To: valve design
Subject: kick-off, 1 in air-operated valve

Builders of chemical supply cabinets and wet benches for chip plants want an air-operated diaphragm valve, two-way and normally closed, that stops the line when air is lost. We expect to sell 5,000 a year.

Liquid: hydrofluoric, hydrochloric and sulphuric acid, hydrogen peroxide and ultrapure water, at 20 to 70 °C. It must hold 0.5 MPa at 20 °C and 0.25 MPa at 70 °C, and shut against pressure from either port. No metal or rubber may touch the liquid, and the outlet side must drain. Pass at least 80 l/min of water at 50 kPa loss.

Air: 0.41 to 0.55 MPa, and it must open fully at the lowest. Aim for 250,000 cycles.

Surroundings: acid fumes, cabinet air at 20 to 30 °C. No bare metal on the outside.

It must fit:
- flared tube, 25.4 mm outside and 22.2 mm inside, on 1 7/16-12 UN flare ends, in line, 37 mm above the deck
- a flat deck with M6 holes in two rows 91 mm apart; along the tube their pitch varies from 40 to 60 mm
- 1/8 NPT fittings for pilot and exhaust on the inlet end, and a 1/4-28 UNF leak sensor on the outlet end

Size, without air fittings: 185 mm long over the tube nuts, 120 mm wide, 180 mm high. Mass: 1.4 kg at most, since one person holds it while fitting it.

Technicians must see from the side, without power, whether it is open. They must be able to renew the diaphragm with the tubes left in place, and nothing under load may fly out.

Works cost: 170 US dollars at most, tooling spread over three years.

We have moulding, machining, a toolroom, welding and clean assembly. Suppliers cover castings, sheet metal, extrusions, rubber, springs, coatings, printed parts and fasteners.

# The design

**What the liquid pushes on**

Two cases size this valve. Shut, the springs alone must hold the plug down against 0.5 MPa from either port. Open, 0.41 MPa of air must beat those same springs. Every newton added to the first is taken from the second, so I start by keeping the liquid's area small.

A weir valve is the familiar layout. At this bore its diaphragm spans about 50 mm, so the liquid lifts it with 0.5 × π × 25² = 982 N. With a fifth in hand, that asks for almost 1,200 N of spring. I choose a raised ring seat instead, with a plug inside a thin arched web. In the shut position the web's crest lies 18.9 mm from the axis, so the lift is about 0.5 × π × 18.9² = 561 N. Springs, piston and column all shrink with it.

The seat has the tube's bore, 22.2 mm. A lift of a quarter of that opens a gap equal to the bore's area. I take 6 mm, which gives π × 22.2 × 6 = 418 mm² against 387 mm². Liquid rises through the seat, spills into a ring chamber and runs to the outlet down a floor that falls 12 mm.

The body is PFA and the diaphragm PTFE, and nothing else is wetted. PFA moulds, so the winding passages, noses and threads come from one tool with side slides. The top, rim groove and seat are then cut in one set-up, because their relative heights decide both seals. Below the rim groove the chamber wall is about 3.9 mm thick at 24.9 mm radius, so its hoop stress is 0.5 × 24.9 / 3.9 = 3.2 MPa.

PTFE doesn't melt-mould, so I turn the diaphragm from sintered rod and mill the wetted arch. The web is 0.5 mm thick. It is cut at half stroke, so it flexes 3 mm each way instead of 6 mm one way. Shut, its arch has a radius of about 6 mm and carries 0.5 × 6 / 0.5 = 6 MPa. Open, a dome in the cylinder backs it.

**Springs that fit under the cover**

I want about 850 N shut. One spring of 57 mm outside diameter and 5.5 mm wire would have to carry 1,011 N open, a shear stress of 8 × 1,011 × 51.5 / (π × 5.5³) = 797 MPa, too much for stainless wire. At 6 mm wire it is still 8 × 1,011 × 51 / (π × 6³) = 608 MPa, more than I want over 250,000 cycles. At 6.5 mm the stress is fine, but the right stiffness takes about 6.5 coils in all, or 42 mm solid, where I have 40 mm. So I nest two, of 5.5 and 4 mm wire. They give about 536 + 314 = 850 N shut and 1,011 N open, and the outer one falls to about 500 MPa, or 580 MPa with the coil's curvature; its fatigue life is still to be worked out. Both are stainless steel 304. The coating they need against fumes isn't in the model yet.

The piston runs in a 66 mm bore with a 19 mm rod bore below. At 0.41 MPa it pushes with 0.41 × π × (33² − 9.5²) = 1,286 N. I estimate the web's resistance at 65 N, so 1,286 − 1,011 − 65 = 210 N is left for ring friction. A 60 mm bore would give 1,043 N and wouldn't open fully. The plug on its seat is the lower stop. The rod guide ends 3 mm below the shut piston, so the piston can follow the seat as it creeps. The cover's spigot is the upper stop.

**Clamping plastics that creep**

I could screw the actuator into the PFA body, but the thread would relax and nothing would follow it. Instead four M6 screws, 140 mm long, run from the cover through solid columns in cylinder and body to heat-set inserts in the base. Seven disc springs under each head hold about 580 N. The base's cheeks and the cylinder's aprons stop 0.5 mm short of their neighbours, so the whole load passes through the body.

Two seals close the rim: a 0.25 mm bead on the body sinks into it, and a tongue is pressed into a groove. A dry O-ring behind the rim keeps pressing as the PTFE flows. Liquid that breaks through the web reaches the leak port through a passage of its own; a leak past the rim would show at the body's top joint instead.

The cost aim settles the dry parts. PFA throughout would resist everything, but it costs far more than PVDF and is softer. PVDF stands the acid fumes, so base, cylinder, piston and cover are PVDF. At 5,000 a year I mould them and machine only running faces, bores, grooves and threads. Moulding asks for draft and even walls, so I core the parts and leave solid columns round the screws. That also serves the mass limit. Indicator and screw plugs are moulded PP, the cap clear PC, and the flare nuts PFA like the ends they grip. O-rings, screws, washers, disc springs, inserts and the keeper's stud, washer and nut are bought.

**Putting it together, and apart**

Inserts go hot into the base and the body drops between its cheeks. The piston gets its rings and stud, then springs and cover. A press closes these while the keeper washer and nut go on, then the indicator. This pack slides into the cylinder, the rim O-ring is laid in, and the diaphragm screws into the rod. The actuator is lowered onto the body, followed by washers, disc springs, screws, plugs and cap. The flare nuts are packed loose.

For service the plugs are pried out and the screws undone evenly. After the cover rises 4.5 mm the keeper washer catches it and cages the springs, while each screw still has about 4 mm of thread. The body stays on its tubes.

**Check against the memo**

- Shutting at 0.5 MPa, either port: met by calculation, (850 − 65) / 561 = 1.4 times the lift, which leaves 224 N for ring friction and weak springs. Friction and seat leakage are to be tested.
- Shell at 0.5 MPa cold and 0.25 MPa at 70 °C: hoop stress is 3.2 MPa cold and 1.6 MPa hot, against a cold yield near 14 MPa for PFA; creep has to be worked out, and pressure and heat are to be tested.
- Full opening at 0.41 MPa: met by calculation with 210 N for friction and overstrong springs, both to be measured.
- Shuts on loss of air: met by calculation, as long as ring friction and any shortfall of the springs stay under that 224 N; to be tested at full liquid pressure.
- Flow: I estimate 97 l/min at 50 kPa, with about 3% lost to the narrow outlet; to be tested.
- Wetted materials: met, PFA and PTFE only.
- Draining: met. The floor slopes all the way to the outlet, by 2° at its flattest, because level ends can hold a film. The outlet's bore has the tube's 22.2 mm at the nose and narrows inwards to 21.1 mm, so it falls towards the tube and its core still draws. A bore of 23.6 mm there, as at the inlet, would lie 0.7 mm lower than the tube's and keep a shallow puddle.
- 250,000 cycles: not met by calculation, still to be tested, and my main doubt. I estimate 3 to 4.6% bending strain in the web, past PTFE's yield near 2%. The web must become wider until it stays below that; its width and thickness have to be worked out together, then the springs, the piston and the screws' clamp, which all grow with the liquid's area, within the 1.4 kg and clear of the deck screws. Neither is shown yet, and the verdicts here on shutting, opening, deck and size hold only for the narrow web.
- Tubes, deck and fittings: met. The slots take M6 at 38 to 64 mm pitch. The 1/8 in ports are tapped parallel, so taper fittings wedge in and need sealing tape; how tight they are is to be tested.
- Size: met, about 166 mm over the fitted nuts, 109 mm wide and 160 mm high.
- Mass: met with the narrow web, 1.25 kg; open with the wider one.
- Sign: met. The red pin is 2 mm below the boss when shut and 4 mm above it when open. How long the PC cap stays clear in acid fumes is to be tested.
- No bare metal outside: met. But the keeper under the cap breathes cabinet air through a 1.2 mm hole. Stainless steel may corrode there in time and let the springs throw the cover at a diaphragm change, so the keeper's stud, washer and nut are nickel alloy C-276, at a higher price.
- Diaphragm change: met. Caged springs: met, with the keeper in that alloy. They pull 729 N, or 12 MPa at the tail's ring groove, where PVDF yields near 50 MPa.
- Works cost: not costed. Moulding and PVDF serve it, but the sum, with tooling spread over 15,000 valves, has to be done before release.
- 5,000 a year: served by the moulds. I expect the diaphragm, turned and then milled, to be the slowest piece.

Two margins are thin. With 0.55 MPa air and 0.5 MPa liquid, the cover sees up to 1,726 + 476 = 2,202 N against 4 × 580 = 2,320 N of clamp. The discs' tolerance and creep can use up those 5%, so stronger discs must go in before release. And the disc stacks have 0.6 mm left before they are flat. A hot body grows about 0.3 mm more than the screws, which is fine, but an actuator soaked at 70 °C throughout would use up the rest. The cabinet air must stay cool, as the memo says, and how warm the actuator gets above a 70 °C body needs working out.

To the buyer: the model that follows still has the narrow web, the weaker discs and uncoated springs, which hold up its release, as does the missing cost sum.

design.py (build123d, millimetres) builds the pieces and their assembly, and ends with product, the parts list, where each made piece names the folder of its shop programs. Its other words: bodies: what moves as one, the first standing still; joins: how the copies of a body hold; joints: a tree, each at 0 in the pose drawn; stops: copies that meet at the end of a range; springs: their two ends; order: each copy with the way it comes from, and how far; show: about six seconds of the product at work; set: formed after fitting; beside: lies by the product; flexes: a piece that bends as the hinge; yearly: how many are made in a year; spec: the ratings, loads, sizes and flows of such a product.

FILE: design.py
"""Air-operated PFA diaphragm valve: two-way, normally closed, with flare ends for 1 in tube."""
from math import radians, tan

from build123d import *


DRAFT, CORE_DRAFT = 0.5, 0.7
WALL, DECK, RIB, SKIN = 3.3, 4, 2.5, 2
STROKE = 6

# Column
WIDTH, CORNER_R = 72, 8
FOOT_H, PORT_Z, CYLINDER_Z = 13, 37, 67.5
CYLINDER_H, COVER_H, SEAM_STEP = 61, 20.5, 0.2
BOSS_R, BOSS_H = 21.5, 5
PAD_W, PAD_X = 18, 38.5
APRON_W, CHEEK_X = 51, 29.3
TIE_PITCH = 55
TIE_HOLE_R, TIE_L, WASHER_T = 3.4, 140, 1.6  # M6, turned 1.4 turns on after the cover seats, to 580 N each
DISCS, DISC_R, DISC_T, STACK_H = 7, 6.25, 0.7, 5.5  # 7 high when free; the stack follows heat and creep
CAGE_GAP = 0.5  # cheeks and aprons end clear, so the whole tie load clamps the body

# Foot
FLANGE_L, FLANGE_W, FLANGE_PITCH = 87, 18, 91  # the rear flange mirrors the front one
SLOT_L, SLOT_W, SLOT_PITCH = 19, 8, 51
INSERT_R, INSERT_L, SOLE, RIB_PITCH = 4, 9.5, 1.2, 17  # blind holes leave no metal bare underneath
KERB_L, KERB_H, KERB_PITCH = 17, 3, (22, 66)

# Body, from the port axis
THREAD_D, THREAD_PITCH = 36.51, 2.117  # 1 7/16-12 UN
THREAD_ROOT_R, THREAD_FLAT, THREAD_TURNS, THREAD_RELIEF = 16.8, 0.25, 13, 1.2
COLLAR_R, COLLAR_X, THREAD_X = 19.5, 37.5, 64
NOSE_R, NOSE_X, INLET_R, OUTLET_R = 14.75, 77.5, 11.8, 11.1  # takes flared tube 25.4 x 22.2; the outlet has the tube's bore at the nose, to drain
POT_R, BRIM_R, BRIM_H, POST_R = 29, 30.3, 19, 5.4
NECK_R, TUNNEL_R, SHUT_OFF = 14.6, 13.9, 1
CHAMBER_R, GROOVE_R, RIM_R = 25.2, 26.6, 28.7
SEAT_R, SEAT_LAND, RISER_R = 11.1, 2, 15  # the seat has the tube's bore
SEAT_H, LEDGE_H = 17, 25
FLOOR_HIGH, FLOOR_LOW, FLOOR_FALL, RAMP_X = 1.5, -10.6, 0.8, (-6, 12)  # the floor also falls before and after its ramp
BODY_FOOT, BODY_TOP = FOOT_H - PORT_Z, CYLINDER_Z - PORT_Z
PORT_BORES = (-NOSE_X, INLET_R, 0), (NOSE_X, OUTLET_R, RISER_R + 1)

# Diaphragm, from its seat face
PLUG_R, PLUG_H, WEB_R = 13.3, 8, 23
WEB, WEB_ROOT, WEB_FILLET = 0.5, 0.7, 0.4
ARCH_H, SHUT_ARCH_H, ARCH_BLEND = 3.4, 3.15, 4  # the arch is cut at half stroke and flexes 3 each way
RIM_H, RIM_SQUEEZE, SEAL_W = 3, 0.25, 0.6  # the body's bead sinks so far into the rim
GROOVE_H, TONGUE_H, TONGUE_GRIP = 3, 2.6, 0.13  # as cut, the tongue is oversize on each side
SET_GRIP, SET_GROWTH = 0.04, 0.3  # pressed in, it flows narrower and longer
STEM_D, STEM_PITCH, STEM_L, SHANK_L = 10, 1.5, 19, 7  # M10
RIM_TOP = LEDGE_H - SEAT_H + RIM_H

# Cylinder, from the face that stands on the body
BORE_R, ROD_R, GUIDE_WALL, PLAY = 33, 9.5, 2.6, 0.1
DOME_Z, DOME_R, DOME_SAG, GUIDE_TOP = 3.2, 15.5, 1.6, 17.5  # the guide ends 3 under the shut piston, so the seat takes the load
LEAD_L, LEAD_R, BORE_STEP = 1.5, 0.5, 0.55
APRON_L, APRON_RIB, COLUMN_W = CYLINDER_Z - FOOT_H - CAGE_GAP, 4, 11
NPT_D, NPT_PITCH, NPT_DRILL, NPT_DEPTH, NPT_FLOOR = 10.1, 0.941, 8.85, 9.5, 13  # 1/8-27 NPSC, parallel at NPT's gauge size, so a fitting wedges 4 in
LEAK_D, LEAK_PITCH, LEAK_DRILL, LEAK_DEPTH, LEAK_FLOOR = 6.35, 0.907, 5.5, 8, 13.5  # 1/4-28 UNF
PILOT_Z, LEAK_Z, PASSAGE_D, WEEP_X = 7.5, 5, 2.5, 21.5
PAD_PIN_R, PAD_PINS = 1, ((11, 2.1, 14), (12, 12.7, 4.7))  # pairs of cored holes round the pilot port: pitch, height, depth

# Piston, from the end of its lower rod
SKIRT_Z, CROWN_Z, PISTON_L, SKIRT_R = 26, 37, 75, 28.5
TAIL_R, ROOT, HUB_R, RIDGE_H, STEP_Z = 7, 0.5, 14.5, 3, 44
STEM_DRILL, STEM_TAP_L, STUD_TAP_L = 8.7, 22, 21
STUD_D, STUD_PITCH, STUD_L, STUD_OUT = 6, 1, 30, 11.5  # M6
KEEPER_R, KEEPER_GAP, KEEPER_NUT_H = 9, 4.5, 5.2  # the cover rises so far, then the washer cages the springs

# O-rings, as bore and cord; the sliding ones are greased with PFPE
PISTON_RING, ROD_RING, TAIL_RING, COVER_RING, RIM_RING = (61, 2.5), (15, 2), (10, 2), (63, 1.5), (51, 1.5)
PISTON_RING_Z, ROD_RING_Z, TAIL_RING_Z, COVER_RING_Z = 31.5, 14, 63, -5
SLIDING_SQUEEZE, STATIC_SQUEEZE, GROOVE_CORDS = 0.28, 0.36, 1.35

# Cover, from its joint face
SPIGOT_BORE_R, SPRING_WELL_R = 30.8, 18.5
SLEEVE_L, SLEEVE_R = 11, 12.3
WASHER_Z, COUNTERBORE_R, VENT_Z = 6.7, 6.6, COVER_H / 2
NOTCH_L, NOTCH_W, NOTCH_H = 9.5, 4, 0.8

# Cap, indicator and screw plugs
CAP_R, CAP_H = 7.7, 6
CAP_WALL, CAP_ROOF, CAP_FLANGE_R, BREATHER_D, BREATHER_Z = 1.5, 1.2, 11.5, 1.2, 2.2  # the flange lies flush in the boss
CAP_THREAD_D, CAP_PITCH, CAP_THREAD_L, CAP_TAP_L = 20, 1, 5, 8  # M20 x 1, five turns without load
PIN_R, PIN_H, PIN_WALL, PIN_HEX_H = 4.5, 8.2, 1.5, 2.5
BUNG_R, BUNG_H = 7, 0.8
BUNG_L, BUNG_WALL, BUNG_GRIP, BEAD, BEAD_Z = 3.5, 0.7, 0.03, 0.1, 2.4

# Flare nut, from its closed end
NUT_R, NUT_L, NUT_END_R, TUBE_HOLE_R = 22, 42, 4.5, 12.9
NUT_RIBS, NUT_RIB_W, NUT_RIB_R, NUT_RIB_Z = 12, 4, 23.3, (6.5, 38)
NUT_THREAD_L, NUT_BORE_R, NUT_SHOULDER = 27, 16.9, 3.8

COVER_Z = CYLINDER_Z + CYLINDER_H
SEAT_Z = PORT_Z + SEAT_H
PISTON_Z = SEAT_Z + PLUG_H
SPRING_Z = PISTON_Z + CROWN_Z
SPIGOT_L = COVER_Z - SPRING_Z - STROKE
BOSS_TOP = COVER_H + BOSS_H
CLAMP_L = CYLINDER_Z - SEAT_Z - RIM_TOP
KEEPER_Z = PISTON_Z + PISTON_L
SLEEVE_TOP = KEEPER_Z - KEEPER_GAP - COVER_Z
STACK_Z = COVER_Z + WASHER_Z + WASHER_T
DISC_H = STACK_H / DISCS

# Ends closed and ground; together 850 N shut and 1010 N open
OUTER_SPRING = {"wire": 5.5, "outer": 57, "active_coils": 3.5, "free_length": 78, "fitted_length": COVER_Z + COVER_H - DECK - SPRING_Z}
INNER_SPRING = {"wire": 4, "outer": 36, "active_coils": 6.75, "free_length": 82, "fitted_length": COVER_Z + BOSS_TOP - DECK - SPRING_Z}

UP = (Align.CENTER, Align.CENTER, Align.MIN)
OUTWARD, DOWNWARD = (Align.MIN, Align.CENTER), (Align.CENTER, Align.MAX)
TIES = GridLocations(TIE_PITCH, TIE_PITCH, 2, 2).locations


def lean(height):
    """How far a core's wall leans over a height."""
    return height * tan(radians(CORE_DRAFT))


def profile(*points, plane=Plane.XZ):
    """A closed section; a third number rounds that corner."""
    with BuildSketch(plane) as shape:
        Polygon(*[point[:2] for point in points], align=None)
        for u, v, radius in (point for point in points if len(point) == 3):
            fillet(shape.vertices().sort_by_distance((u, v, 0))[0], radius)
    return shape.sketch


def bead(r, top):
    """The snap bead and waist of a screw plug, and their seat, from below"""
    return (r, top - BEAD_Z - 1), (r + BEAD, top - BEAD_Z), (r, top - BEAD_Z + 0.6), (r + BEAD, top)


def seal_bead(ledge, outer=GROOVE_R):
    """The bead that seals under the diaphragm's rim, from outside in"""
    return (outer, ledge + RIM_SQUEEZE), (GROOVE_R - SEAL_W, ledge + RIM_SQUEEZE), (GROOVE_R - SEAL_W, ledge)


def ring_groove(ring, z, squeeze):
    """The section of an O-ring's groove in a shaft"""
    root, half = ring[0] / 2 + squeeze, GROOVE_CORDS * ring[1] / 2
    return profile((root, z - half), (root + DECK, z - half), (root + DECK, z + half), (root, z + half))


def blind_port(d, drill, depth, floor):
    """A tapped port along Z"""
    with BuildPart() as port:
        revolve(profile((0, 0), (d / 2, 0), (d / 2, depth), (drill / 2, depth), (drill / 2, floor), (0, floor + 0.3 * drill)))
    return port.part


def corner_cores(inner_r, column_w, depth, corner):
    """Eight pockets between the bore and the square wall, which leave a solid column round each tie screw"""
    with BuildPart() as cores:
        with BuildSketch() as pocket:
            Rectangle(WIDTH / 2 - SKIN, (TIE_PITCH - column_w) / 2, align=Align.MIN)
            Rectangle(WIDTH, NPT_D + WALL, mode=Mode.SUBTRACT)
            Circle(inner_r, mode=Mode.SUBTRACT)
            fillet(pocket.vertices(), corner)
        extrude(amount=depth)
        draft(cores.faces().sort_by(Axis.Z)[1:-1], Plane.XY, CORE_DRAFT)
        for plane in (Plane(origin=(0, 0, 0), z_dir=(1, -1, 0)), Plane.XZ, Plane.YZ):
            mirror(about=plane)
    return cores.part


def column_plan(inset=0):
    """The square column with the pad for its air ports."""
    with BuildSketch() as plan:
        RectangleRounded(WIDTH - 2 * inset, WIDTH - 2 * inset, CORNER_R - inset)
        with Locations((-PAD_X, 0)):
            RectangleRounded(PAD_X, PAD_W, 1.5, align=OUTWARD)
    return plan.sketch


def make_base():
    with BuildPart() as base:
        with BuildSketch() as plan:
            Rectangle(WIDTH, FLANGE_PITCH)
            with GridLocations(0, FLANGE_PITCH, 1, 2):
                SlotOverall(FLANGE_L, FLANGE_W)
            fillet([v for v in plan.vertices() if abs(abs(v.X) - WIDTH / 2) < 0.01], 1.5)
        extrude(amount=FOOT_H, taper=DRAFT)
        fillet(base.edges().group_by(Axis.Z)[-1], 1)
        # Cheeks, with a saddle for each port
        with BuildSketch():
            RectangleRounded(WIDTH, WIDTH, CORNER_R)
            offset(amount=-WALL, mode=Mode.SUBTRACT)
            Rectangle(2 * CHEEK_X, WIDTH, mode=Mode.SUBTRACT)
        extrude(amount=CYLINDER_Z - CAGE_GAP, taper=DRAFT)
        saddle = COLLAR_R + 0.2
        with BuildSketch(Plane.YZ), Locations((0, PORT_Z)):
            Circle(saddle)
            Trapezoid(2 * (saddle + lean(40)), 40, 90 - CORE_DRAFT, align=DOWNWARD, rotation=180)
        extrude(amount=WIDTH, both=True, mode=Mode.SUBTRACT)
        # Kerbs that back the aprons' lower edges
        with BuildSketch(Plane.XY.offset(FOOT_H)), GridLocations(*KERB_PITCH, 2, 2):
            Rectangle(KERB_L, RIB)
        extrude(amount=KERB_H, taper=3)
        # Slots for M6 mounting screws
        with BuildSketch(), GridLocations(SLOT_PITCH, FLANGE_PITCH, 2, 2):
            SlotOverall(SLOT_L, SLOT_W)
        extrude(amount=FOOT_H, taper=-1, mode=Mode.SUBTRACT)
        # Ribbed underside, and blind bosses for the inserts
        with BuildSketch():
            Rectangle(WIDTH - 2 * RIB, FLANGE_PITCH - SLOT_W - 2 * RIB)
            with GridLocations(0, FLANGE_PITCH, 1, 2):
                SlotOverall(FLANGE_L - 2 * RIB, FLANGE_W - 2 * RIB)
            with GridLocations(SLOT_PITCH, FLANGE_PITCH + DECK, 2, 2):
                Rectangle(SLOT_L + WALL, SLOT_W + 2 * RIB + DECK, mode=Mode.SUBTRACT)
            with Locations(TIES):
                Circle(2 * INSERT_R, mode=Mode.SUBTRACT)
            with GridLocations(RIB_PITCH, 0, 4, 1):
                Rectangle(RIB, 2 * FLANGE_PITCH, mode=Mode.SUBTRACT)
            with GridLocations(0, RIB_PITCH, 1, 4):
                Rectangle(WIDTH, RIB, mode=Mode.SUBTRACT)
        extrude(amount=FOOT_H - WALL, taper=1, mode=Mode.SUBTRACT)
        seat, wedge = FOOT_H - INSERT_L, INSERT_L * tan(radians(DRAFT)) / 2
        socket = revolve(profile((0, SOLE), (TIE_HOLE_R, SOLE), (TIE_HOLE_R + 0.1, seat), (INSERT_R - wedge, seat), (INSERT_R + wedge, FOOT_H),
                                 (0, FOOT_H)), mode=Mode.PRIVATE)
        with Locations(TIES):
            add(socket, mode=Mode.SUBTRACT)
    return base.part


def under_floor(drop):
    """The inlet's tube and all that lies under the chamber's floor, which drains to the outlet"""
    high, low = FLOOR_HIGH - drop, FLOOR_LOW - drop
    with BuildPart() as floor:
        extrude(profile((-RIM_R, high), (RAMP_X[0], high - FLOOR_FALL, 5), (RAMP_X[1], low + FLOOR_FALL, 5), (RIM_R, low), (RIM_R, -PORT_Z), (-RIM_R, -PORT_Z)), RIM_R, both=True)
        revolve(profile((0, 0), (0, TUNNEL_R), (-RIM_R, TUNNEL_R), (-RIM_R, 0)), Axis.X, mode=Mode.SUBTRACT if drop else Mode.ADD)
    return floor.part


def wet_chamber():
    """The groove and bead that seal the rim, the ring chamber, and the bore that rises through the seat"""
    bottom, groove = FLOOR_LOW - 0.8, LEDGE_H - GROOVE_H
    with BuildPart() as chamber:
        revolve(profile((0, BODY_TOP), (RIM_R + 0.3, BODY_TOP), (RIM_R, BODY_TOP - 0.5), (RIM_R, groove), (GROOVE_R, groove),
                        *seal_bead(LEDGE_H), (CHAMBER_R, LEDGE_H), (CHAMBER_R - lean(LEDGE_H - bottom), bottom), (RISER_R, bottom),
                        (RISER_R - lean(SEAT_H - bottom), SEAT_H - 2), (SEAT_R + SEAT_LAND, SEAT_H), (0, SEAT_H)))
        add(under_floor(0), mode=Mode.SUBTRACT)
        revolve(profile((0, SEAT_H), (SEAT_R, SEAT_H), (SEAT_R - lean(SEAT_H - bottom), bottom, 5), (0, bottom)))
    return chamber.part


def body_pockets():
    """Four pockets under the body; the cross of ribs between them props the seat"""
    bottom = FLOOR_LOW - 4
    with BuildPart() as pockets:
        revolve(profile((0, BODY_FOOT), (CHAMBER_R, BODY_FOOT), (CHAMBER_R + lean(BODY_FOOT), 0),
                        (RISER_R - lean(bottom), 0), (RISER_R, bottom, 8), (0, bottom)))
        add(under_floor(WALL), mode=Mode.INTERSECT)
        root = RIB / 2 - lean(BODY_FOOT)
        for plane in (Plane.XZ, Plane.YZ):
            extrude(profile((-RIB / 2, BODY_FOOT), (RIB / 2, BODY_FOOT), (root, 0), (-root, 0), plane=plane), RIM_R, both=True, mode=Mode.SUBTRACT)
    return pockets.part


def post(r, taper):
    """A round as high as the body, drafted both ways from the brim."""
    low, high = (r - tan(radians(taper)) * abs(z - BRIM_H) for z in (BODY_FOOT, BODY_TOP))
    with BuildPart() as round_:
        revolve(profile((0, BODY_FOOT), (low, BODY_FOOT), (r, BRIM_H), (high, BODY_TOP), (0, BODY_TOP)))
    return round_.part


def over_port(r):
    """The section between a port's axis and the brim."""
    return profile((-r, 0), (r, 0), (r + SHUT_OFF, BRIM_H), (-r - SHUT_OFF, BRIM_H), plane=Plane.YZ)


def flare_end():
    """Nose and 1 7/16-12 UN thread of a port, along Z from the seat's axis."""
    crest, start = THREAD_D / 2, COLLAR_X + THREAD_RELIEF
    mouth = THREAD_FLAT / 2 + (crest + 0.1 - THREAD_ROOT_R) * tan(radians(30))
    with BuildPart() as end:
        revolve(profile((0, start), (crest - 2, start), (crest, start + 1.2), (crest, THREAD_X - 2), (crest - 2, THREAD_X), (0, THREAD_X)))
        with BuildLine() as turn:
            Helix(THREAD_PITCH, THREAD_PITCH, THREAD_ROOT_R)
        section = profile((THREAD_ROOT_R, THREAD_FLAT / 2), (crest + 0.1, mouth), (crest + 0.1, -mouth), (THREAD_ROOT_R, -THREAD_FLAT / 2))
        groove = sweep(section, turn.line, is_frenet=True, mode=Mode.PRIVATE)
        with Locations([Pos(Z=start + n * THREAD_PITCH) for n in range(-1, THREAD_TURNS)]):
            add(groove, mode=Mode.SUBTRACT)
        revolve(profile((0, COLLAR_X - 1), (crest - 2.3, COLLAR_X - 1), (crest - 2.3, THREAD_X - 1), (NOSE_R, THREAD_X),
                        (NOSE_R - lean(NOSE_X - THREAD_X), NOSE_X, 2.5), (0, NOSE_X)))
    return end.part


def make_body():
    below, above = BRIM_H - BODY_FOOT, BODY_TOP - BRIM_H
    with BuildPart() as body:
        # Pot, thinned under its brim except over the ports
        revolve(profile((0, BODY_FOOT), (BRIM_R + lean(below), BODY_FOOT), (BRIM_R - lean(above), BODY_TOP), (0, BODY_TOP)))
        with BuildPart(mode=Mode.SUBTRACT):
            revolve(profile((POT_R - lean(below), BODY_FOOT), (WIDTH / 2, BODY_FOOT), (WIDTH / 2, BRIM_H), (POT_R, BRIM_H)))
            extrude(over_port(NECK_R + 0.3), WIDTH, both=True, mode=Mode.SUBTRACT)
        # Port collars, which fill the saddles
        with BuildPart():
            with BuildSketch(), GridLocations(2 * COLLAR_X - DECK, 0, 2, 1):
                Rectangle(DECK, 2 * COLLAR_R)
            extrude(amount=BODY_TOP, both=True, taper=DRAFT)
            with BuildSketch(Plane.YZ):
                Rectangle(WIDTH, BODY_TOP, align=DOWNWARD)
                Circle(COLLAR_R - 0.05, mode=Mode.SUBTRACT)
            extrude(amount=COLLAR_X, both=True, mode=Mode.SUBTRACT)
        # Corner posts on webs; their ribs show between cheek and apron
        with BuildSketch(Plane.XY.offset(BRIM_H), mode=Mode.PRIVATE) as ribs:
            with PolarLocations(GROOVE_R, 4, 45):
                Rectangle(9, WALL, align=OUTWARD)
            with GridLocations(APRON_W / 2 + CHEEK_X + 0.2, WIDTH - 7, 2, 2):
                Rectangle(CHEEK_X - APRON_W / 2, 6)
        extrude(ribs.sketch, above, taper=DRAFT)
        extrude(ribs.sketch, -below, taper=DRAFT)
        with Locations(TIES):
            add(post(POST_R, DRAFT))
        # Necks and flare ends
        Cylinder(NECK_R, 2 * (COLLAR_X - 1), rotation=(0, 90, 0))
        add([body_pockets(), wet_chamber()], mode=Mode.SUBTRACT)
        for angle in (90, -90):
            add(flare_end().rotate(Axis.Y, angle))
        # The inlet ends under the seat, the outlet in the ring chamber
        for mouth, r, end in PORT_BORES:
            revolve(profile((mouth, 0), (mouth, r), (end, r - (NOSE_X - end) * tan(radians(DRAFT))), (end, 0)), Axis.X, mode=Mode.SUBTRACT)
        with Locations(TIES):
            add(post(TIE_HOLE_R, -DRAFT), mode=Mode.SUBTRACT)
    return body.part


def diaphragm_section(clamped):
    """Plug, stem, arched web and rim with tongue: clamped and shut, or as cut"""
    top, arch = (RIM_TOP, SHUT_ARCH_H) if clamped else (PLUG_H, ARCH_H)
    grip, tongue = (SET_GRIP, TONGUE_H + SET_GROWTH) if clamped else (TONGUE_GRIP, TONGUE_H)
    inner, outer, ledge, stem, end = GROOVE_R - grip, RIM_R + grip, top - RIM_H, STEM_D / 2, PLUG_H + STEM_L
    tip, underside = ledge - tongue, seal_bead(ledge, inner) if clamped else [(inner, ledge)]
    wet, dry = [(PLUG_R, PLUG_H), (WEB_R, top)], [(PLUG_R - WEB_ROOT, PLUG_H), (WEB_R + WEB_ROOT, top)]
    with BuildSketch(Plane.XZ) as section:
        with BuildLine():
            Polyline(wet[0], (PLUG_R, 0), (0, 0), (0, end), (stem - 1, end), (stem, end - 1), (stem, PLUG_H), dry[0])
            SagittaArc(*dry, arch + WEB)
            Polyline(dry[1], (outer, top), (outer, tip + 0.6), (outer - 0.3, tip), (inner, tip), *underside, (WEB_R, ledge), wet[1])
            SagittaArc(*wet, arch)
        make_face()
        for roots, radius in ((wet, ARCH_BLEND), (dry, WEB_FILLET)):
            fillet([section.vertices().sort_by_distance(root)[0] for root in roots], radius)
    return section.sketch


def make_diaphragm(clamped=True):
    with BuildPart() as diaphragm:
        revolve(diaphragm_section(clamped))
    return diaphragm.part


def port_boss(inner_x, z, d):
    """A round-topped boss on the air chamber's floor, on the +X side"""
    r = d / 2 + RIB
    with BuildPart() as boss:
        with BuildSketch(), Locations((inner_x, 0)):
            Rectangle(BORE_R + 1 - inner_x, 2 * r, align=OUTWARD)
        extrude(amount=z + r, taper=CORE_DRAFT)
        fillet(boss.edges().group_by(Axis.Z)[-1].filter_by(Axis.X), r - 0.5)
    return boss.part


def undrilled_cylinder():
    guide, step, root = ROD_R + GUIDE_WALL, BORE_R - BORE_STEP, (WEB_R + WEB_ROOT + 0.3, -CLAMP_L)
    with BuildPart() as cylinder:
        extrude(column_plan(), CYLINDER_H, taper=DRAFT)
        # The pad is hollowed above its port
        with BuildSketch(Plane.YZ.offset(-PAD_X)), Locations((0, CYLINDER_H - SKIN)):
            RectangleRounded(PAD_W - 2 * SKIN, CYLINDER_H - SKIN - 2 * PILOT_Z, 1, align=DOWNWARD)
        extrude(amount=PAD_X - BORE_R - GUIDE_WALL, taper=2, mode=Mode.SUBTRACT)
        # Corner pockets and tie holes are cored from both ends
        depth = (CYLINDER_H - WALL) / 2
        with Locations(Pos(), Pos(Z=CYLINDER_H) * Rot(X=180)):
            add(corner_cores(BORE_R + SKIN, COLUMN_W, depth, 1.2), mode=Mode.SUBTRACT)
        mouth = TIE_HOLE_R + lean(depth)
        tie_hole = revolve(profile((0, 0), (mouth, 0), (TIE_HOLE_R, CYLINDER_H / 2), (mouth, CYLINDER_H), (0, CYLINDER_H)), mode=Mode.PRIVATE)
        with Locations(TIES):
            add(tie_hole, mode=Mode.SUBTRACT)
        # Aprons over the front and back of the body
        with BuildSketch(), GridLocations(0, WIDTH - SKIN, 1, 2):
            Rectangle(APRON_W, SKIN)
        extrude(amount=-APRON_L, taper=DRAFT)
        with BuildSketch(), GridLocations(0, WIDTH - APRON_RIB - 1, 1, 2):
            Rectangle(RIB, APRON_RIB)
        extrude(amount=-APRON_L, taper=DRAFT)
        # Bore, arched floor and rod guide; the port bosses stay under the piston's lowest place
        revolve(profile((0, GUIDE_TOP), (guide, GUIDE_TOP), (guide + 0.2, DOME_Z + DECK, 1.5), (DOME_R + SKIN, DOME_Z + DECK, 5),
                        (WEB_R + SKIN, WALL, 3), (step - lean(GUIDE_TOP), WALL, 1), (step, GUIDE_TOP), (BORE_R, GUIDE_TOP, 0.4),
                        (BORE_R, CYLINDER_H - LEAD_L), (BORE_R + LEAD_R, CYLINDER_H), (0, CYLINDER_H)), mode=Mode.SUBTRACT)
        add([port_boss(PAD_X - NPT_FLOOR - WALL, PILOT_Z, NPT_D).rotate(Axis.Z, 180), port_boss(WEEP_X - WALL, LEAK_Z, LEAK_D)])
        for pitch, z, reach in PAD_PINS:
            with BuildSketch(Plane.YZ.offset(-PAD_X)), Locations((0, z)), GridLocations(pitch, 0, 2, 1):
                Circle(PAD_PIN_R)
            extrude(amount=reach, taper=1, mode=Mode.SUBTRACT)
        # The ring that clamps the rim; its O-ring lies over the body's bead
        groove, half = sum(RIM_RING) / 2, GROOVE_CORDS * RIM_RING[1] / 2
        floor = RIM_RING[1] - STATIC_SQUEEZE - CLAMP_L
        revolve(profile((0, 0), (0, -CLAMP_L), (groove - half, -CLAMP_L), (groove - half, floor), (groove + half, floor),
                        (groove + half, -CLAMP_L), (RIM_R - 2 * PLAY, -CLAMP_L), (RIM_R - PLAY, 0)))
        # The dome that backs the open web, and the weep hole from its dry side
        with BuildSketch(Plane.XZ) as dome:
            with BuildLine():
                SagittaArc((DOME_R, DOME_Z), root, DOME_SAG)
                Polyline(root, (groove, -CLAMP_L), (0, -CLAMP_L - 1), (0, GUIDE_TOP), (ROD_R + LEAD_R, GUIDE_TOP), (ROD_R, GUIDE_TOP - LEAD_L),
                         (ROD_R, DOME_Z + LEAD_R), (ROD_R + LEAD_R, DOME_Z), (DOME_R, DOME_Z))
            make_face()
            fillet(dome.vertices().sort_by_distance(root)[0], WEB_FILLET)
        revolve(mode=Mode.SUBTRACT)
        with Locations((WEEP_X, 0, -CLAMP_L)):
            Cone(PASSAGE_D / 2 + 0.4, PASSAGE_D / 2 + 0.2, CLAMP_L + LEAK_Z + SKIN, rotation=(0, 0, 180), align=UP, mode=Mode.SUBTRACT)
    return cylinder.part


def make_cylinder():
    with BuildPart() as cylinder:
        add(undrilled_cylinder())
        # Pilot port for a 1/8 NPT fitting, and 1/4-28 UNF leak port for a drain or sensor
        with Locations(Plane(origin=(-PAD_X, 0, PILOT_Z), z_dir=(1, 0, 0))):
            add(blind_port(NPT_D, NPT_DRILL, NPT_DEPTH, NPT_FLOOR), mode=Mode.SUBTRACT)
            Hole(PASSAGE_D / 2, PAD_X - WEEP_X)
        with Locations(Plane(origin=(WIDTH / 2, 0, LEAK_Z), z_dir=(-1, 0, 0))):
            add(blind_port(LEAK_D, LEAK_DRILL, LEAK_DEPTH, LEAK_FLOOR), mode=Mode.SUBTRACT)
    return cylinder.part


def make_piston():
    """Ribbed piston with a hollow rod below and a hollow tail above"""
    rod, tail, rim, collar = ROD_R - PLAY, TAIL_R - PLAY, BORE_R - PLAY, CROWN_Z + RIDGE_H + 1
    with BuildPart() as piston:
        revolve(profile((0, 0), (rod - 0.4, 0), (rod, 1), (rod, SKIRT_Z, 0.4), (rim - 0.4, SKIRT_Z), (rim, SKIRT_Z + 1),
                        (rim, CROWN_Z), (TAIL_R + ROOT, CROWN_Z, 0.4), (TAIL_R + ROOT - 0.1, collar), (tail, collar, 0.4),
                        (tail, PISTON_L - 1), (tail - 0.4, PISTON_L), (0, PISTON_L)))
        # Ridge that centres both springs
        inner, outer = INNER_SPRING["outer"] / 2 + 0.5, OUTER_SPRING["outer"] / 2 - OUTER_SPRING["wire"] - 0.5
        revolve(profile((inner, CROWN_Z), (outer, CROWN_Z), (outer - 0.5, CROWN_Z + RIDGE_H), (inner + 0.5, CROWN_Z + RIDGE_H)))
        # Pockets between ribs: from below outside the hub, from above inside it
        for z, way, inner, outer, rib in ((SKIRT_Z, 1, HUB_R, SKIRT_R, RIB), (CROWN_Z, -1, TAIL_R + 2 * ROOT, HUB_R - WALL, RIB / 2)):
            with BuildSketch(Plane.XY.offset(z)):
                Circle(outer)
                Circle(inner, mode=Mode.SUBTRACT)
                with PolarLocations(0, 10):
                    Rectangle(BORE_R, rib, align=OUTWARD, mode=Mode.SUBTRACT)
            extrude(amount=way * (CROWN_Z - SKIRT_Z - WALL), taper=1, mode=Mode.SUBTRACT)
        for ring, z in ((PISTON_RING, PISTON_RING_Z), (ROD_RING, ROD_RING_Z), (TAIL_RING, TAIL_RING_Z)):
            revolve(ring_groove(ring, z, SLIDING_SQUEEZE), mode=Mode.SUBTRACT)
        # Counterbored and tapped for the diaphragm below, tapped for the stud above
        stem, low, stud, high = STEM_D / 2, STEM_DRILL / 2, STUD_D / 2, (STUD_D - STUD_PITCH) / 2
        revolve(profile((0, 0), (stem + PLAY, 0), (stem + PLAY, SHANK_L + 1), (stem, SHANK_L + 1), (stem, STEM_TAP_L), (low, STEM_TAP_L), (low, STEP_Z),
                        (high, STEP_Z + 0.6 * (low - high)), (high, PISTON_L - STUD_TAP_L), (stud, PISTON_L - STUD_TAP_L), (stud, PISTON_L), (0, PISTON_L)),
                mode=Mode.SUBTRACT)
    return piston.part


def undrilled_cover():
    spigot, ceiling, well = BORE_R - PLAY / 2, COVER_H - DECK, BOSS_TOP - DECK
    guide, cap, minor = TAIL_R + GUIDE_WALL, CAP_THREAD_D / 2, (CAP_THREAD_D - CAP_PITCH) / 2
    with BuildPart() as cover:
        extrude(column_plan(CYLINDER_H * tan(radians(DRAFT)) - SEAM_STEP), COVER_H, taper=1.2)
        fillet(cover.edges().group_by(Axis.Z)[-1], 0.6)
        revolve(profile((0, COVER_H), (BOSS_R, COVER_H), (BOSS_R - 0.1, BOSS_TOP, 0.8), (0, BOSS_TOP)))
        for column_w, depth in ((COLUMN_W, WASHER_Z - SKIN), (2 * COUNTERBORE_R + SKIN, COVER_H - SKIN)):
            add(corner_cores(spigot + 0.35, column_w, depth, 0.55), mode=Mode.SUBTRACT)
        # The pad is hollowed above and below the vent
        with BuildSketch(Plane.YZ.offset(-PAD_X)), Locations((0, VENT_Z)), GridLocations(0, 16, 1, 2):
            SlotOverall(PAD_W - 2 * DECK, 1.5)
        extrude(amount=PAD_X - SPIGOT_BORE_R - RIB, taper=1, mode=Mode.SUBTRACT)
        # The spigot centres the cover, carries its O-ring and ends the stroke
        revolve(profile((0, 0), (spigot + 0.3, 0), (spigot, -0.3), (spigot, LEAD_L - SPIGOT_L), (spigot - LEAD_R, -SPIGOT_L), (0, -SPIGOT_L)))
        revolve(ring_groove(COVER_RING, COVER_RING_Z, STATIC_SQUEEZE), mode=Mode.SUBTRACT)
        # Spring seats, the tail's sleeve with the shoulder that the keeper washer catches, and the cap's thread
        revolve(profile((0, -SPIGOT_L), (SPIGOT_BORE_R, -SPIGOT_L), (SPIGOT_BORE_R - lean(SPIGOT_L + ceiling), ceiling, 0.4),
                        (SPRING_WELL_R + 0.1, ceiling, 1), (SPRING_WELL_R, well), (SLEEVE_R + lean(well), well, 1), (SLEEVE_R, SLEEVE_TOP - SKIN),
                        (guide + 0.1, SLEEVE_TOP - DECK), (guide, -SLEEVE_L), (TAIL_R + LEAD_R, -SLEEVE_L), (TAIL_R, LEAD_L - SLEEVE_L),
                        (TAIL_R, SLEEVE_TOP), (minor - 0.3, SLEEVE_TOP), (minor, BOSS_TOP - CAP_TAP_L), (cap, BOSS_TOP - CAP_TAP_L),
                        (cap, BOSS_TOP - CAP_WALL), (CAP_FLANGE_R + 0.2, BOSS_TOP - CAP_WALL), (CAP_FLANGE_R + 0.25, BOSS_TOP), (0, BOSS_TOP)),
                mode=Mode.SUBTRACT)
        # Seats for the tie screws, and a notch to pry each plug out
        screw_seat = revolve(profile((0, 0), (TIE_HOLE_R + 0.1, 0), (TIE_HOLE_R, WASHER_Z), (COUNTERBORE_R - 0.22, WASHER_Z),
                                     *bead(COUNTERBORE_R, COVER_H), (0, COVER_H)), mode=Mode.PRIVATE)
        with Locations(TIES):
            add(screw_seat, mode=Mode.SUBTRACT)
        with BuildSketch(Plane.XY.offset(COVER_H)), PolarLocations(TIES[0].position.length - NOTCH_L, 4, 45):
            Rectangle(NOTCH_L, NOTCH_W, align=OUTWARD)
        extrude(amount=-NOTCH_H, taper=10, mode=Mode.SUBTRACT)
    return cover.part


def make_cover():
    with BuildPart() as cover:
        add(undrilled_cover())
        # Vent for a 1/8 NPT fitting
        with Locations(Plane(origin=(-PAD_X, 0, VENT_Z), z_dir=(-1, 0, 0))):
            Hole(NPT_D / 2, NPT_DEPTH)
    return cover.part


def undrilled_cap():
    inside, skirt, foot = CAP_R - CAP_WALL, CAP_THREAD_D / 2, -CAP_WALL - CAP_THREAD_L
    with BuildPart() as cap:
        revolve(profile((skirt - CAP_WALL, foot), (skirt, foot), (skirt, -CAP_WALL), (CAP_FLANGE_R, -CAP_WALL), (CAP_FLANGE_R - 0.05, 0), (CAP_R, 0),
                        (CAP_R - 0.1, CAP_H, 1.8), (0, CAP_H), (0, CAP_H - CAP_ROOF), (inside, CAP_H - CAP_ROOF, 0.5),
                        (inside + 0.1, -CAP_WALL, 1), (skirt - CAP_WALL - 0.1, -CAP_WALL, 0.5)))
        # Two notches for a key
        with BuildSketch(), PolarLocations(skirt + 0.3, 2):
            Rectangle(SKIN, RIB, align=OUTWARD)
        extrude(amount=-CAP_WALL, mode=Mode.SUBTRACT)
    return cap.part


def make_cap():
    with BuildPart() as cap:
        add(undrilled_cap())
        # Lets out the air that the upper rod displaces
        with Locations(Plane(origin=(0, CAP_R, BREATHER_Z), z_dir=(0, 1, 0))):
            Hole(BREATHER_D / 2, CAP_R / 2)
    return cap.part


def make_indicator():
    """Red pin with a hexagon foot; it screws onto the stud and rises into the cap"""
    with BuildPart() as indicator:
        revolve(profile((0, 0), (PIN_R + 0.1, 0), (PIN_R, PIN_H, 1.5), (0, PIN_H)))
        with BuildSketch():
            RegularPolygon(PIN_R + 0.5, 6, major_radius=False)
        extrude(amount=PIN_HEX_H, taper=1)
        Hole(STUD_D / 2, PIN_H - PIN_WALL)
    return indicator.part


def make_screw_plug():
    shank = COUNTERBORE_R + BUNG_GRIP
    with BuildPart() as plug:
        revolve(profile((0, 0), (shank - BUNG_WALL - 0.1, 0), (shank - BUNG_WALL, -BUNG_L), (shank - 0.1, -BUNG_L), *bead(shank, 0),
                        (BUNG_R, 0), (BUNG_R - 0.1, BUNG_H, 0.5), (0, BUNG_H)))
    return plug.part


def make_flare_nut():
    low, high = NUT_RIB_Z
    root = NUT_L - NUT_THREAD_L
    with BuildPart() as nut:
        with BuildSketch(Plane.XY.offset(high)), PolarLocations(NUT_RIB_R - 3, NUT_RIBS):
            RectangleRounded(3, NUT_RIB_W, 0.8, align=OUTWARD)
        extrude(amount=low - high, taper=DRAFT)
        # Threaded 1 7/16-12 UN; the inner shoulder clamps the flared tube on the nose
        revolve(profile((TUBE_HOLE_R + 0.1, 0, 0.8), (NUT_R - lean(high), 0, NUT_END_R), (NUT_R, high), (NUT_R - 0.1, NUT_L, 1.2),
                        (THREAD_D / 2 + 0.6, NUT_L), (THREAD_D / 2, NUT_L - 0.6), (THREAD_D / 2, root), (NUT_BORE_R + 0.2, root),
                        (NUT_BORE_R, NUT_SHOULDER, 2), (TUBE_HOLE_R, NUT_SHOULDER, 0.5)))
    return nut.part


def make_spring(sizes):
    with BuildPart() as spring:
        Cylinder(sizes["outer"] / 2, sizes["fitted_length"], align=UP)
        Hole(sizes["outer"] / 2 - sizes["wire"])
    return spring.part


def make_outer_spring():
    return make_spring(OUTER_SPRING)


def make_inner_spring():
    return make_spring(INNER_SPRING)


def make_o_ring(bore, cord):
    with BuildPart() as ring:
        Torus((bore + cord) / 2, cord / 2)
    return ring.part


def make_tie_screw():
    """ISO 4762 M6"""
    with BuildPart() as screw:
        revolve(profile((0, -TIE_L), (2.4, -TIE_L), (3, 0.6 - TIE_L), (3, 0), (5, 0), (5, 6, 0.5), (0, 6)))
        with BuildSketch(Plane.XY.offset(6)):
            RegularPolygon(2.5, 6, major_radius=False)
        extrude(amount=-3.3, mode=Mode.SUBTRACT)
    return screw.part


def make_washer(r=DISC_R):
    """M6, as wide as the disc springs"""
    with BuildPart() as washer:
        Cylinder(r, WASHER_T, align=UP)
        Hole(3.2)
    return washer.part


def make_keeper_washer():
    """ISO 7093 M6"""
    return make_washer(KEEPER_R)


def make_disc_spring():
    """DIN 2093 A 12.5, at its loaded height, about its middle"""
    half = DISC_H / 2
    with BuildPart() as disc:
        revolve(profile((DISC_R, -half), (DISC_R, DISC_T - half), (3.1, half), (3.1, half - DISC_T)))
    return disc.part


def make_insert():
    """M6, drawn at the root of its knurls, which stand 0.35 further out and melt into the boss"""
    with BuildPart() as insert:
        Cylinder(INSERT_R, INSERT_L, align=UP)
        Hole(3)
    return insert.part


def make_stud():
    """ISO 4026 M6"""
    with BuildPart() as stud:
        revolve(profile((0, -STUD_L), (2.4, -STUD_L), (3, 0.6 - STUD_L), (3, 0), (0, 0)))
        with BuildSketch():
            RegularPolygon(1.5, 6, major_radius=False)
        extrude(amount=-3.5, mode=Mode.SUBTRACT)
    return stud.part


def make_keeper_nut():
    """ISO 4032 M6"""
    with BuildPart() as nut:
        with BuildSketch():
            RegularPolygon(5, 6, major_radius=False)
        extrude(amount=KEEPER_NUT_H)
        Hole(3)
    return nut.part


if __name__ == "__main__":
    flare_nut, plug = make_flare_nut(), make_screw_plug()
    screw, washer, disc, insert = make_tie_screw(), make_washer(), make_disc_spring(), make_insert()
    assembly = Compound(children=[
        Pos() * make_base(),  # Base-1
        *[Pos(Z=FOOT_H - INSERT_L) * tie * insert for tie in TIES],  # Insert
        Pos(Z=PORT_Z) * make_body(),  # Body-1
        Pos(Z=SEAT_Z) * make_diaphragm(),  # Diaphragm-1
        Pos(Z=SEAT_Z + RIM_TOP + (RIM_RING[1] - STATIC_SQUEEZE) / 2) * make_o_ring(*RIM_RING),  # Rim O-ring-1
        Pos(Z=CYLINDER_Z) * make_cylinder(),  # Cylinder-1
        Pos(Z=PISTON_Z) * make_piston(),  # Piston-1
        Pos(Z=PISTON_Z + PISTON_RING_Z) * make_o_ring(*PISTON_RING),  # Piston O-ring-1
        Pos(Z=PISTON_Z + ROD_RING_Z) * make_o_ring(*ROD_RING),  # Rod O-ring-1
        Pos(Z=PISTON_Z + TAIL_RING_Z) * make_o_ring(*TAIL_RING),  # Tail O-ring-1
        Pos(Z=KEEPER_Z + STUD_OUT) * make_stud(),  # Stud-1
        Pos(Z=KEEPER_Z) * make_keeper_washer(),  # Keeper washer-1
        Pos(Z=KEEPER_Z + WASHER_T) * make_keeper_nut(),  # Keeper nut-1
        Pos(Z=KEEPER_Z + WASHER_T + KEEPER_NUT_H) * make_indicator(),  # Indicator-1
        Pos(Z=SPRING_Z) * make_outer_spring(),  # Outer spring-1
        Pos(Z=SPRING_Z) * make_inner_spring(),  # Inner spring-1
        Pos(Z=COVER_Z + COVER_RING_Z) * make_o_ring(*COVER_RING),  # Cover O-ring-1
        Pos(Z=COVER_Z) * make_cover(),  # Cover-1
        Pos(Z=COVER_Z + BOSS_TOP) * make_cap(),  # Cap-1
        *[Pos(Z=COVER_Z + WASHER_Z) * tie * washer for tie in TIES],  # Washer
        *[Pos(Z=STACK_Z + (n + 0.5) * DISC_H) * tie * Rot(X=180 * n) * disc for n in range(DISCS) for tie in TIES],  # Disc spring
        *[Pos(Z=STACK_Z + STACK_H) * tie * screw for tie in TIES],  # Tie screw
        *[Pos(Z=COVER_Z + COVER_H) * tie * plug for tie in TIES],  # Screw plug
        Pos(-84.5, -92, NUT_RIB_R) * Rot(Z=44) * Rot(Y=90) * flare_nut,  # Flare nut-1
        Pos(67.5, -85, 0) * flare_nut,  # Flare nut-2
    ])


def thread(male, d, pitch, start, end):
    return {"male": male, "d": d, "pitch": pitch, "from": start, "to": end}


def four(piece, layer=0):
    return [f"{piece}-{4 * layer + n}" for n in range(1, 5)]


STAINLESS = {"material": "stainless steel 316", "finish": "stainless steel"}
KEEPER_ALLOY = {"material": "nickel alloy C-276", "finish": "stainless steel"}  # the cap's breather lets fumes in
PVDF = {"material": "PVDF", "finish": "#ebe6e4 plastic"}
SPRING_WIRE = {"material": "stainless steel 304", "finish": "stainless steel"}

product = {
    "name": "PFA pneumatic diaphragm valve",
    "yearly": 5000,
    "pieces": {
        "Base": {"folder": "base", **PVDF},
        "Body": {"folder": "body", "material": "PFA", "finish": "#ccd5e4 plastic"},
        "Diaphragm": {"folder": "diaphragm", "material": "PTFE", "finish": "white plastic", "set": True,  # modified PTFE
                      "threads": [thread(True, STEM_D, STEM_PITCH, [0, 0, PLUG_H + STEM_L], [0, 0, PLUG_H + SHANK_L])]},
        "Cylinder": {"folder": "cylinder", **PVDF},
        "Piston": {"folder": "piston", **PVDF,
                   "threads": [thread(False, STEM_D, STEM_PITCH, [0, 0, SHANK_L + 1], [0, 0, STEM_TAP_L]),
                               thread(False, STUD_D, STUD_PITCH, [0, 0, PISTON_L], [0, 0, PISTON_L - STUD_TAP_L])]},
        "Indicator": {"folder": "indicator", "material": "PP", "finish": "red plastic",
                      "threads": [thread(False, STUD_D, STUD_PITCH, [0, 0, 0], [0, 0, PIN_H - PIN_WALL])]},
        "Outer spring": {"folder": "outer_spring", **SPRING_WIRE},
        "Inner spring": {"folder": "inner_spring", **SPRING_WIRE},
        "Cover": {"folder": "cover", **PVDF,
                  "threads": [thread(False, CAP_THREAD_D, CAP_PITCH, [0, 0, BOSS_TOP - CAP_WALL], [0, 0, BOSS_TOP - CAP_TAP_L])]},
        "Cap": {"folder": "cap", "material": "PC", "finish": "clear",
                "threads": [thread(True, CAP_THREAD_D, CAP_PITCH, [0, 0, -CAP_WALL - CAP_THREAD_L], [0, 0, -CAP_WALL])]},
        "Screw plug": {"folder": "screw_plug", "material": "PP", "finish": PVDF["finish"]},
        "Flare nut": {"folder": "flare_nut", "material": "PFA", "finish": "#e0e3ea plastic",
                      "threads": [thread(False, THREAD_D, THREAD_PITCH, [0, 0, NUT_L], [0, 0, NUT_L - NUT_THREAD_L])]},
        **{name: {"bought": f"ORING {bore}x{cord}", "material": "rubber FKM"}
           for name, (bore, cord) in {"Piston O-ring": PISTON_RING, "Rod O-ring": ROD_RING, "Tail O-ring": TAIL_RING,
                                      "Cover O-ring": COVER_RING, "Rim O-ring": RIM_RING}.items()},
        "Tie screw": {"bought": f"ISO4762 M6x{TIE_L}", **STAINLESS},
        "Washer": {"bought": "flat washer JIS B 1256, 6.4 x 12.5 x 1.6", **STAINLESS},
        "Disc spring": {"bought": "disc spring DIN 2093 A, 12.5 x 6.2 x 0.7", "material": "stainless spring steel 301", "finish": "stainless steel"},
        "Insert": {"bought": "knurled heat-set insert M6, 8 x 9.5", **STAINLESS, "threads": [thread(False, 6, 1, [0, 0, INSERT_L], [0, 0, 0])]},
        "Stud": {"bought": f"ISO4026 M6x{STUD_L}", **KEEPER_ALLOY},
        "Keeper washer": {"bought": "large washer ISO7093 M6, 18 x 1.6", **KEEPER_ALLOY},
        "Keeper nut": {"bought": "ISO4032 M6", **KEEPER_ALLOY},
    },
    # Only the diaphragm's plug and stem travel; its web flexes and its rim stays in the body
    "bodies": {"housing": ["Base-1"], "piston": ["Piston-1", "Diaphragm-1", "Piston O-ring-1", "Rod O-ring-1", "Tail O-ring-1",
                                                 "Stud-1", "Keeper washer-1", "Keeper nut-1", "Indicator-1"]},
    "joins": [["Diaphragm-1", "Body-1", "press"],  # the tongue is pressed in, and the cylinder's ring also clamps the rim
              *[[insert, "Base-1", "press"] for insert in four("Insert")],  # pressed in hot
              *[[plug, "Cover-1", "press"] for plug in four("Screw plug")]],  # a light fit; the bead in its groove holds
    "joints": [{"name": "lift", "type": "slide", "on": "housing", "moves": "piston", "at": [0, 0, SEAT_Z + RIM_TOP], "axis": [0, 0, 1],
                "range": [0, STROKE], "flexes": "Diaphragm-1"}],
    "stops": [{"joint": "lift", "at": 0, "between": ["Diaphragm-1", "Body-1"]},
              {"joint": "lift", "at": STROKE, "between": ["Piston-1", "Cover-1"]}],
    "springs": [{"copy": copy, "from": ["piston", [0, 0, SPRING_Z]], "to": ["housing", [0, 0, SPRING_Z + sizes["fitted_length"]]]}
                for copy, sizes in (("Outer spring-1", OUTER_SPRING), ("Inner spring-1", INNER_SPRING))],
    "beside": ["Flare nut-1", "Flare nut-2"],
    "order": [
        {"put": ["Base-1"]},
        {"put": four("Insert"), "from": [0, 0, 1], "travel": 70},
        {"put": ["Body-1"], "from": [0, 0, 1], "travel": 65},
        {"group": "lid", "steps": [{"put": ["Cover-1"]}, {"put": ["Cover O-ring-1"], "from": [0, 0, -1], "travel": 25}]},
        {"group": "spring pack", "steps": [
            {"put": ["Piston-1"]},
            {"put": ["Piston O-ring-1", "Rod O-ring-1"], "from": [0, 0, -1], "travel": 40},
            {"put": ["Tail O-ring-1", "Stud-1"], "from": [0, 0, 1], "travel": 25},
            {"put": ["Outer spring-1", "Inner spring-1"], "from": [0, 0, 1], "travel": 60},
            {"put": ["@lid"], "from": [0, 0, 1], "travel": 55},  # a press closes the springs until the nut is on
            {"put": ["Keeper washer-1"], "from": [0, 0, 1], "travel": 25},
            {"put": ["Keeper nut-1"], "from": [0, 0, 1], "travel": 25},  # 1 N m, with threadlocker
            {"put": ["Indicator-1"], "from": [0, 0, 1], "travel": 20}]},
        {"group": "actuator", "steps": [
            {"put": ["Cylinder-1"]},
            {"put": ["@spring pack"], "from": [0, 0, 1], "travel": 75},
            {"put": ["Rim O-ring-1"], "from": [0, 0, -1], "travel": 60},
            {"put": ["Diaphragm-1"], "from": [0, 0, -1], "travel": 75}]},  # turned by a soft collet on its plug; the caged springs hold the piston
        {"put": ["@actuator"], "from": [0, 0, 1], "travel": 65},
        {"put": four("Washer"), "from": [0, 0, 1], "travel": 20},
        *[{"put": four("Disc spring", layer), "from": [0, 0, 1], "travel": 20} for layer in range(DISCS)],
        {"put": four("Tie screw"), "from": [0, 0, 1], "travel": 160},  # threads greased
        {"put": ["Cap-1", *four("Screw plug")], "from": [0, 0, 1], "travel": 15},
        {"put": ["Flare nut-1", "Flare nut-2"], "from": [0, 0, 1], "travel": 30},  # supplied loose; they go on with the user's tubes
    ],
    "show": [{"move": {"lift": lift}, "seconds": 1.5} for lift in (STROKE, 0, STROKE, 0)],
    "spec": {
        "bar": 5.52, "range_c": [15, 82], "grams": 1247,  # 5.52 bar holds at 21 C and falls to 3.2 bar at 82 C
        "wetted": ["Body-1", "Diaphragm-1"], "meets": ["HF", "HCl", "H2SO4", "H2O2", "ultrapure water"],
        "mates": [*[["Body-1", "flare 1 in male, 1 7/16-12 UN", [side * NOSE_X, 0, PORT_Z], [side, 0, 0]] for side in (-1, 1)],
                  ["Cylinder-1", "1/8 NPT", [-PAD_X, 0, CYLINDER_Z + PILOT_Z], [-1, 0, 0]],
                  ["Cylinder-1", "1/4-28 UNF", [WIDTH / 2, 0, CYLINDER_Z + LEAK_Z], [1, 0, 0]],
                  ["Cover-1", "1/8 NPT", [-PAD_X, 0, COVER_Z + VENT_Z], [-1, 0, 0]]],
        "flows": [{"of": "ultrapure water", "bar": 5.52, "in": [2 - NOSE_X, 0, PORT_Z], "out": [NOSE_X - 2, 0, PORT_Z],
                   "open": {"lift": STROKE}, "shut": {"lift": 0}, "bore": 20}],  # by area; the gap round the seat is 6 high
        "work": [{"drive": "lift", "by": "fluid", "out": "lift", "travel": STROKE, "rated": 1285}],  # 0.41 MPa on the piston
        "loads": [{"in": "Body-1", "bar": 5.52}, {"in": "Cylinder-1", "bar": 5.52}],
    },
}
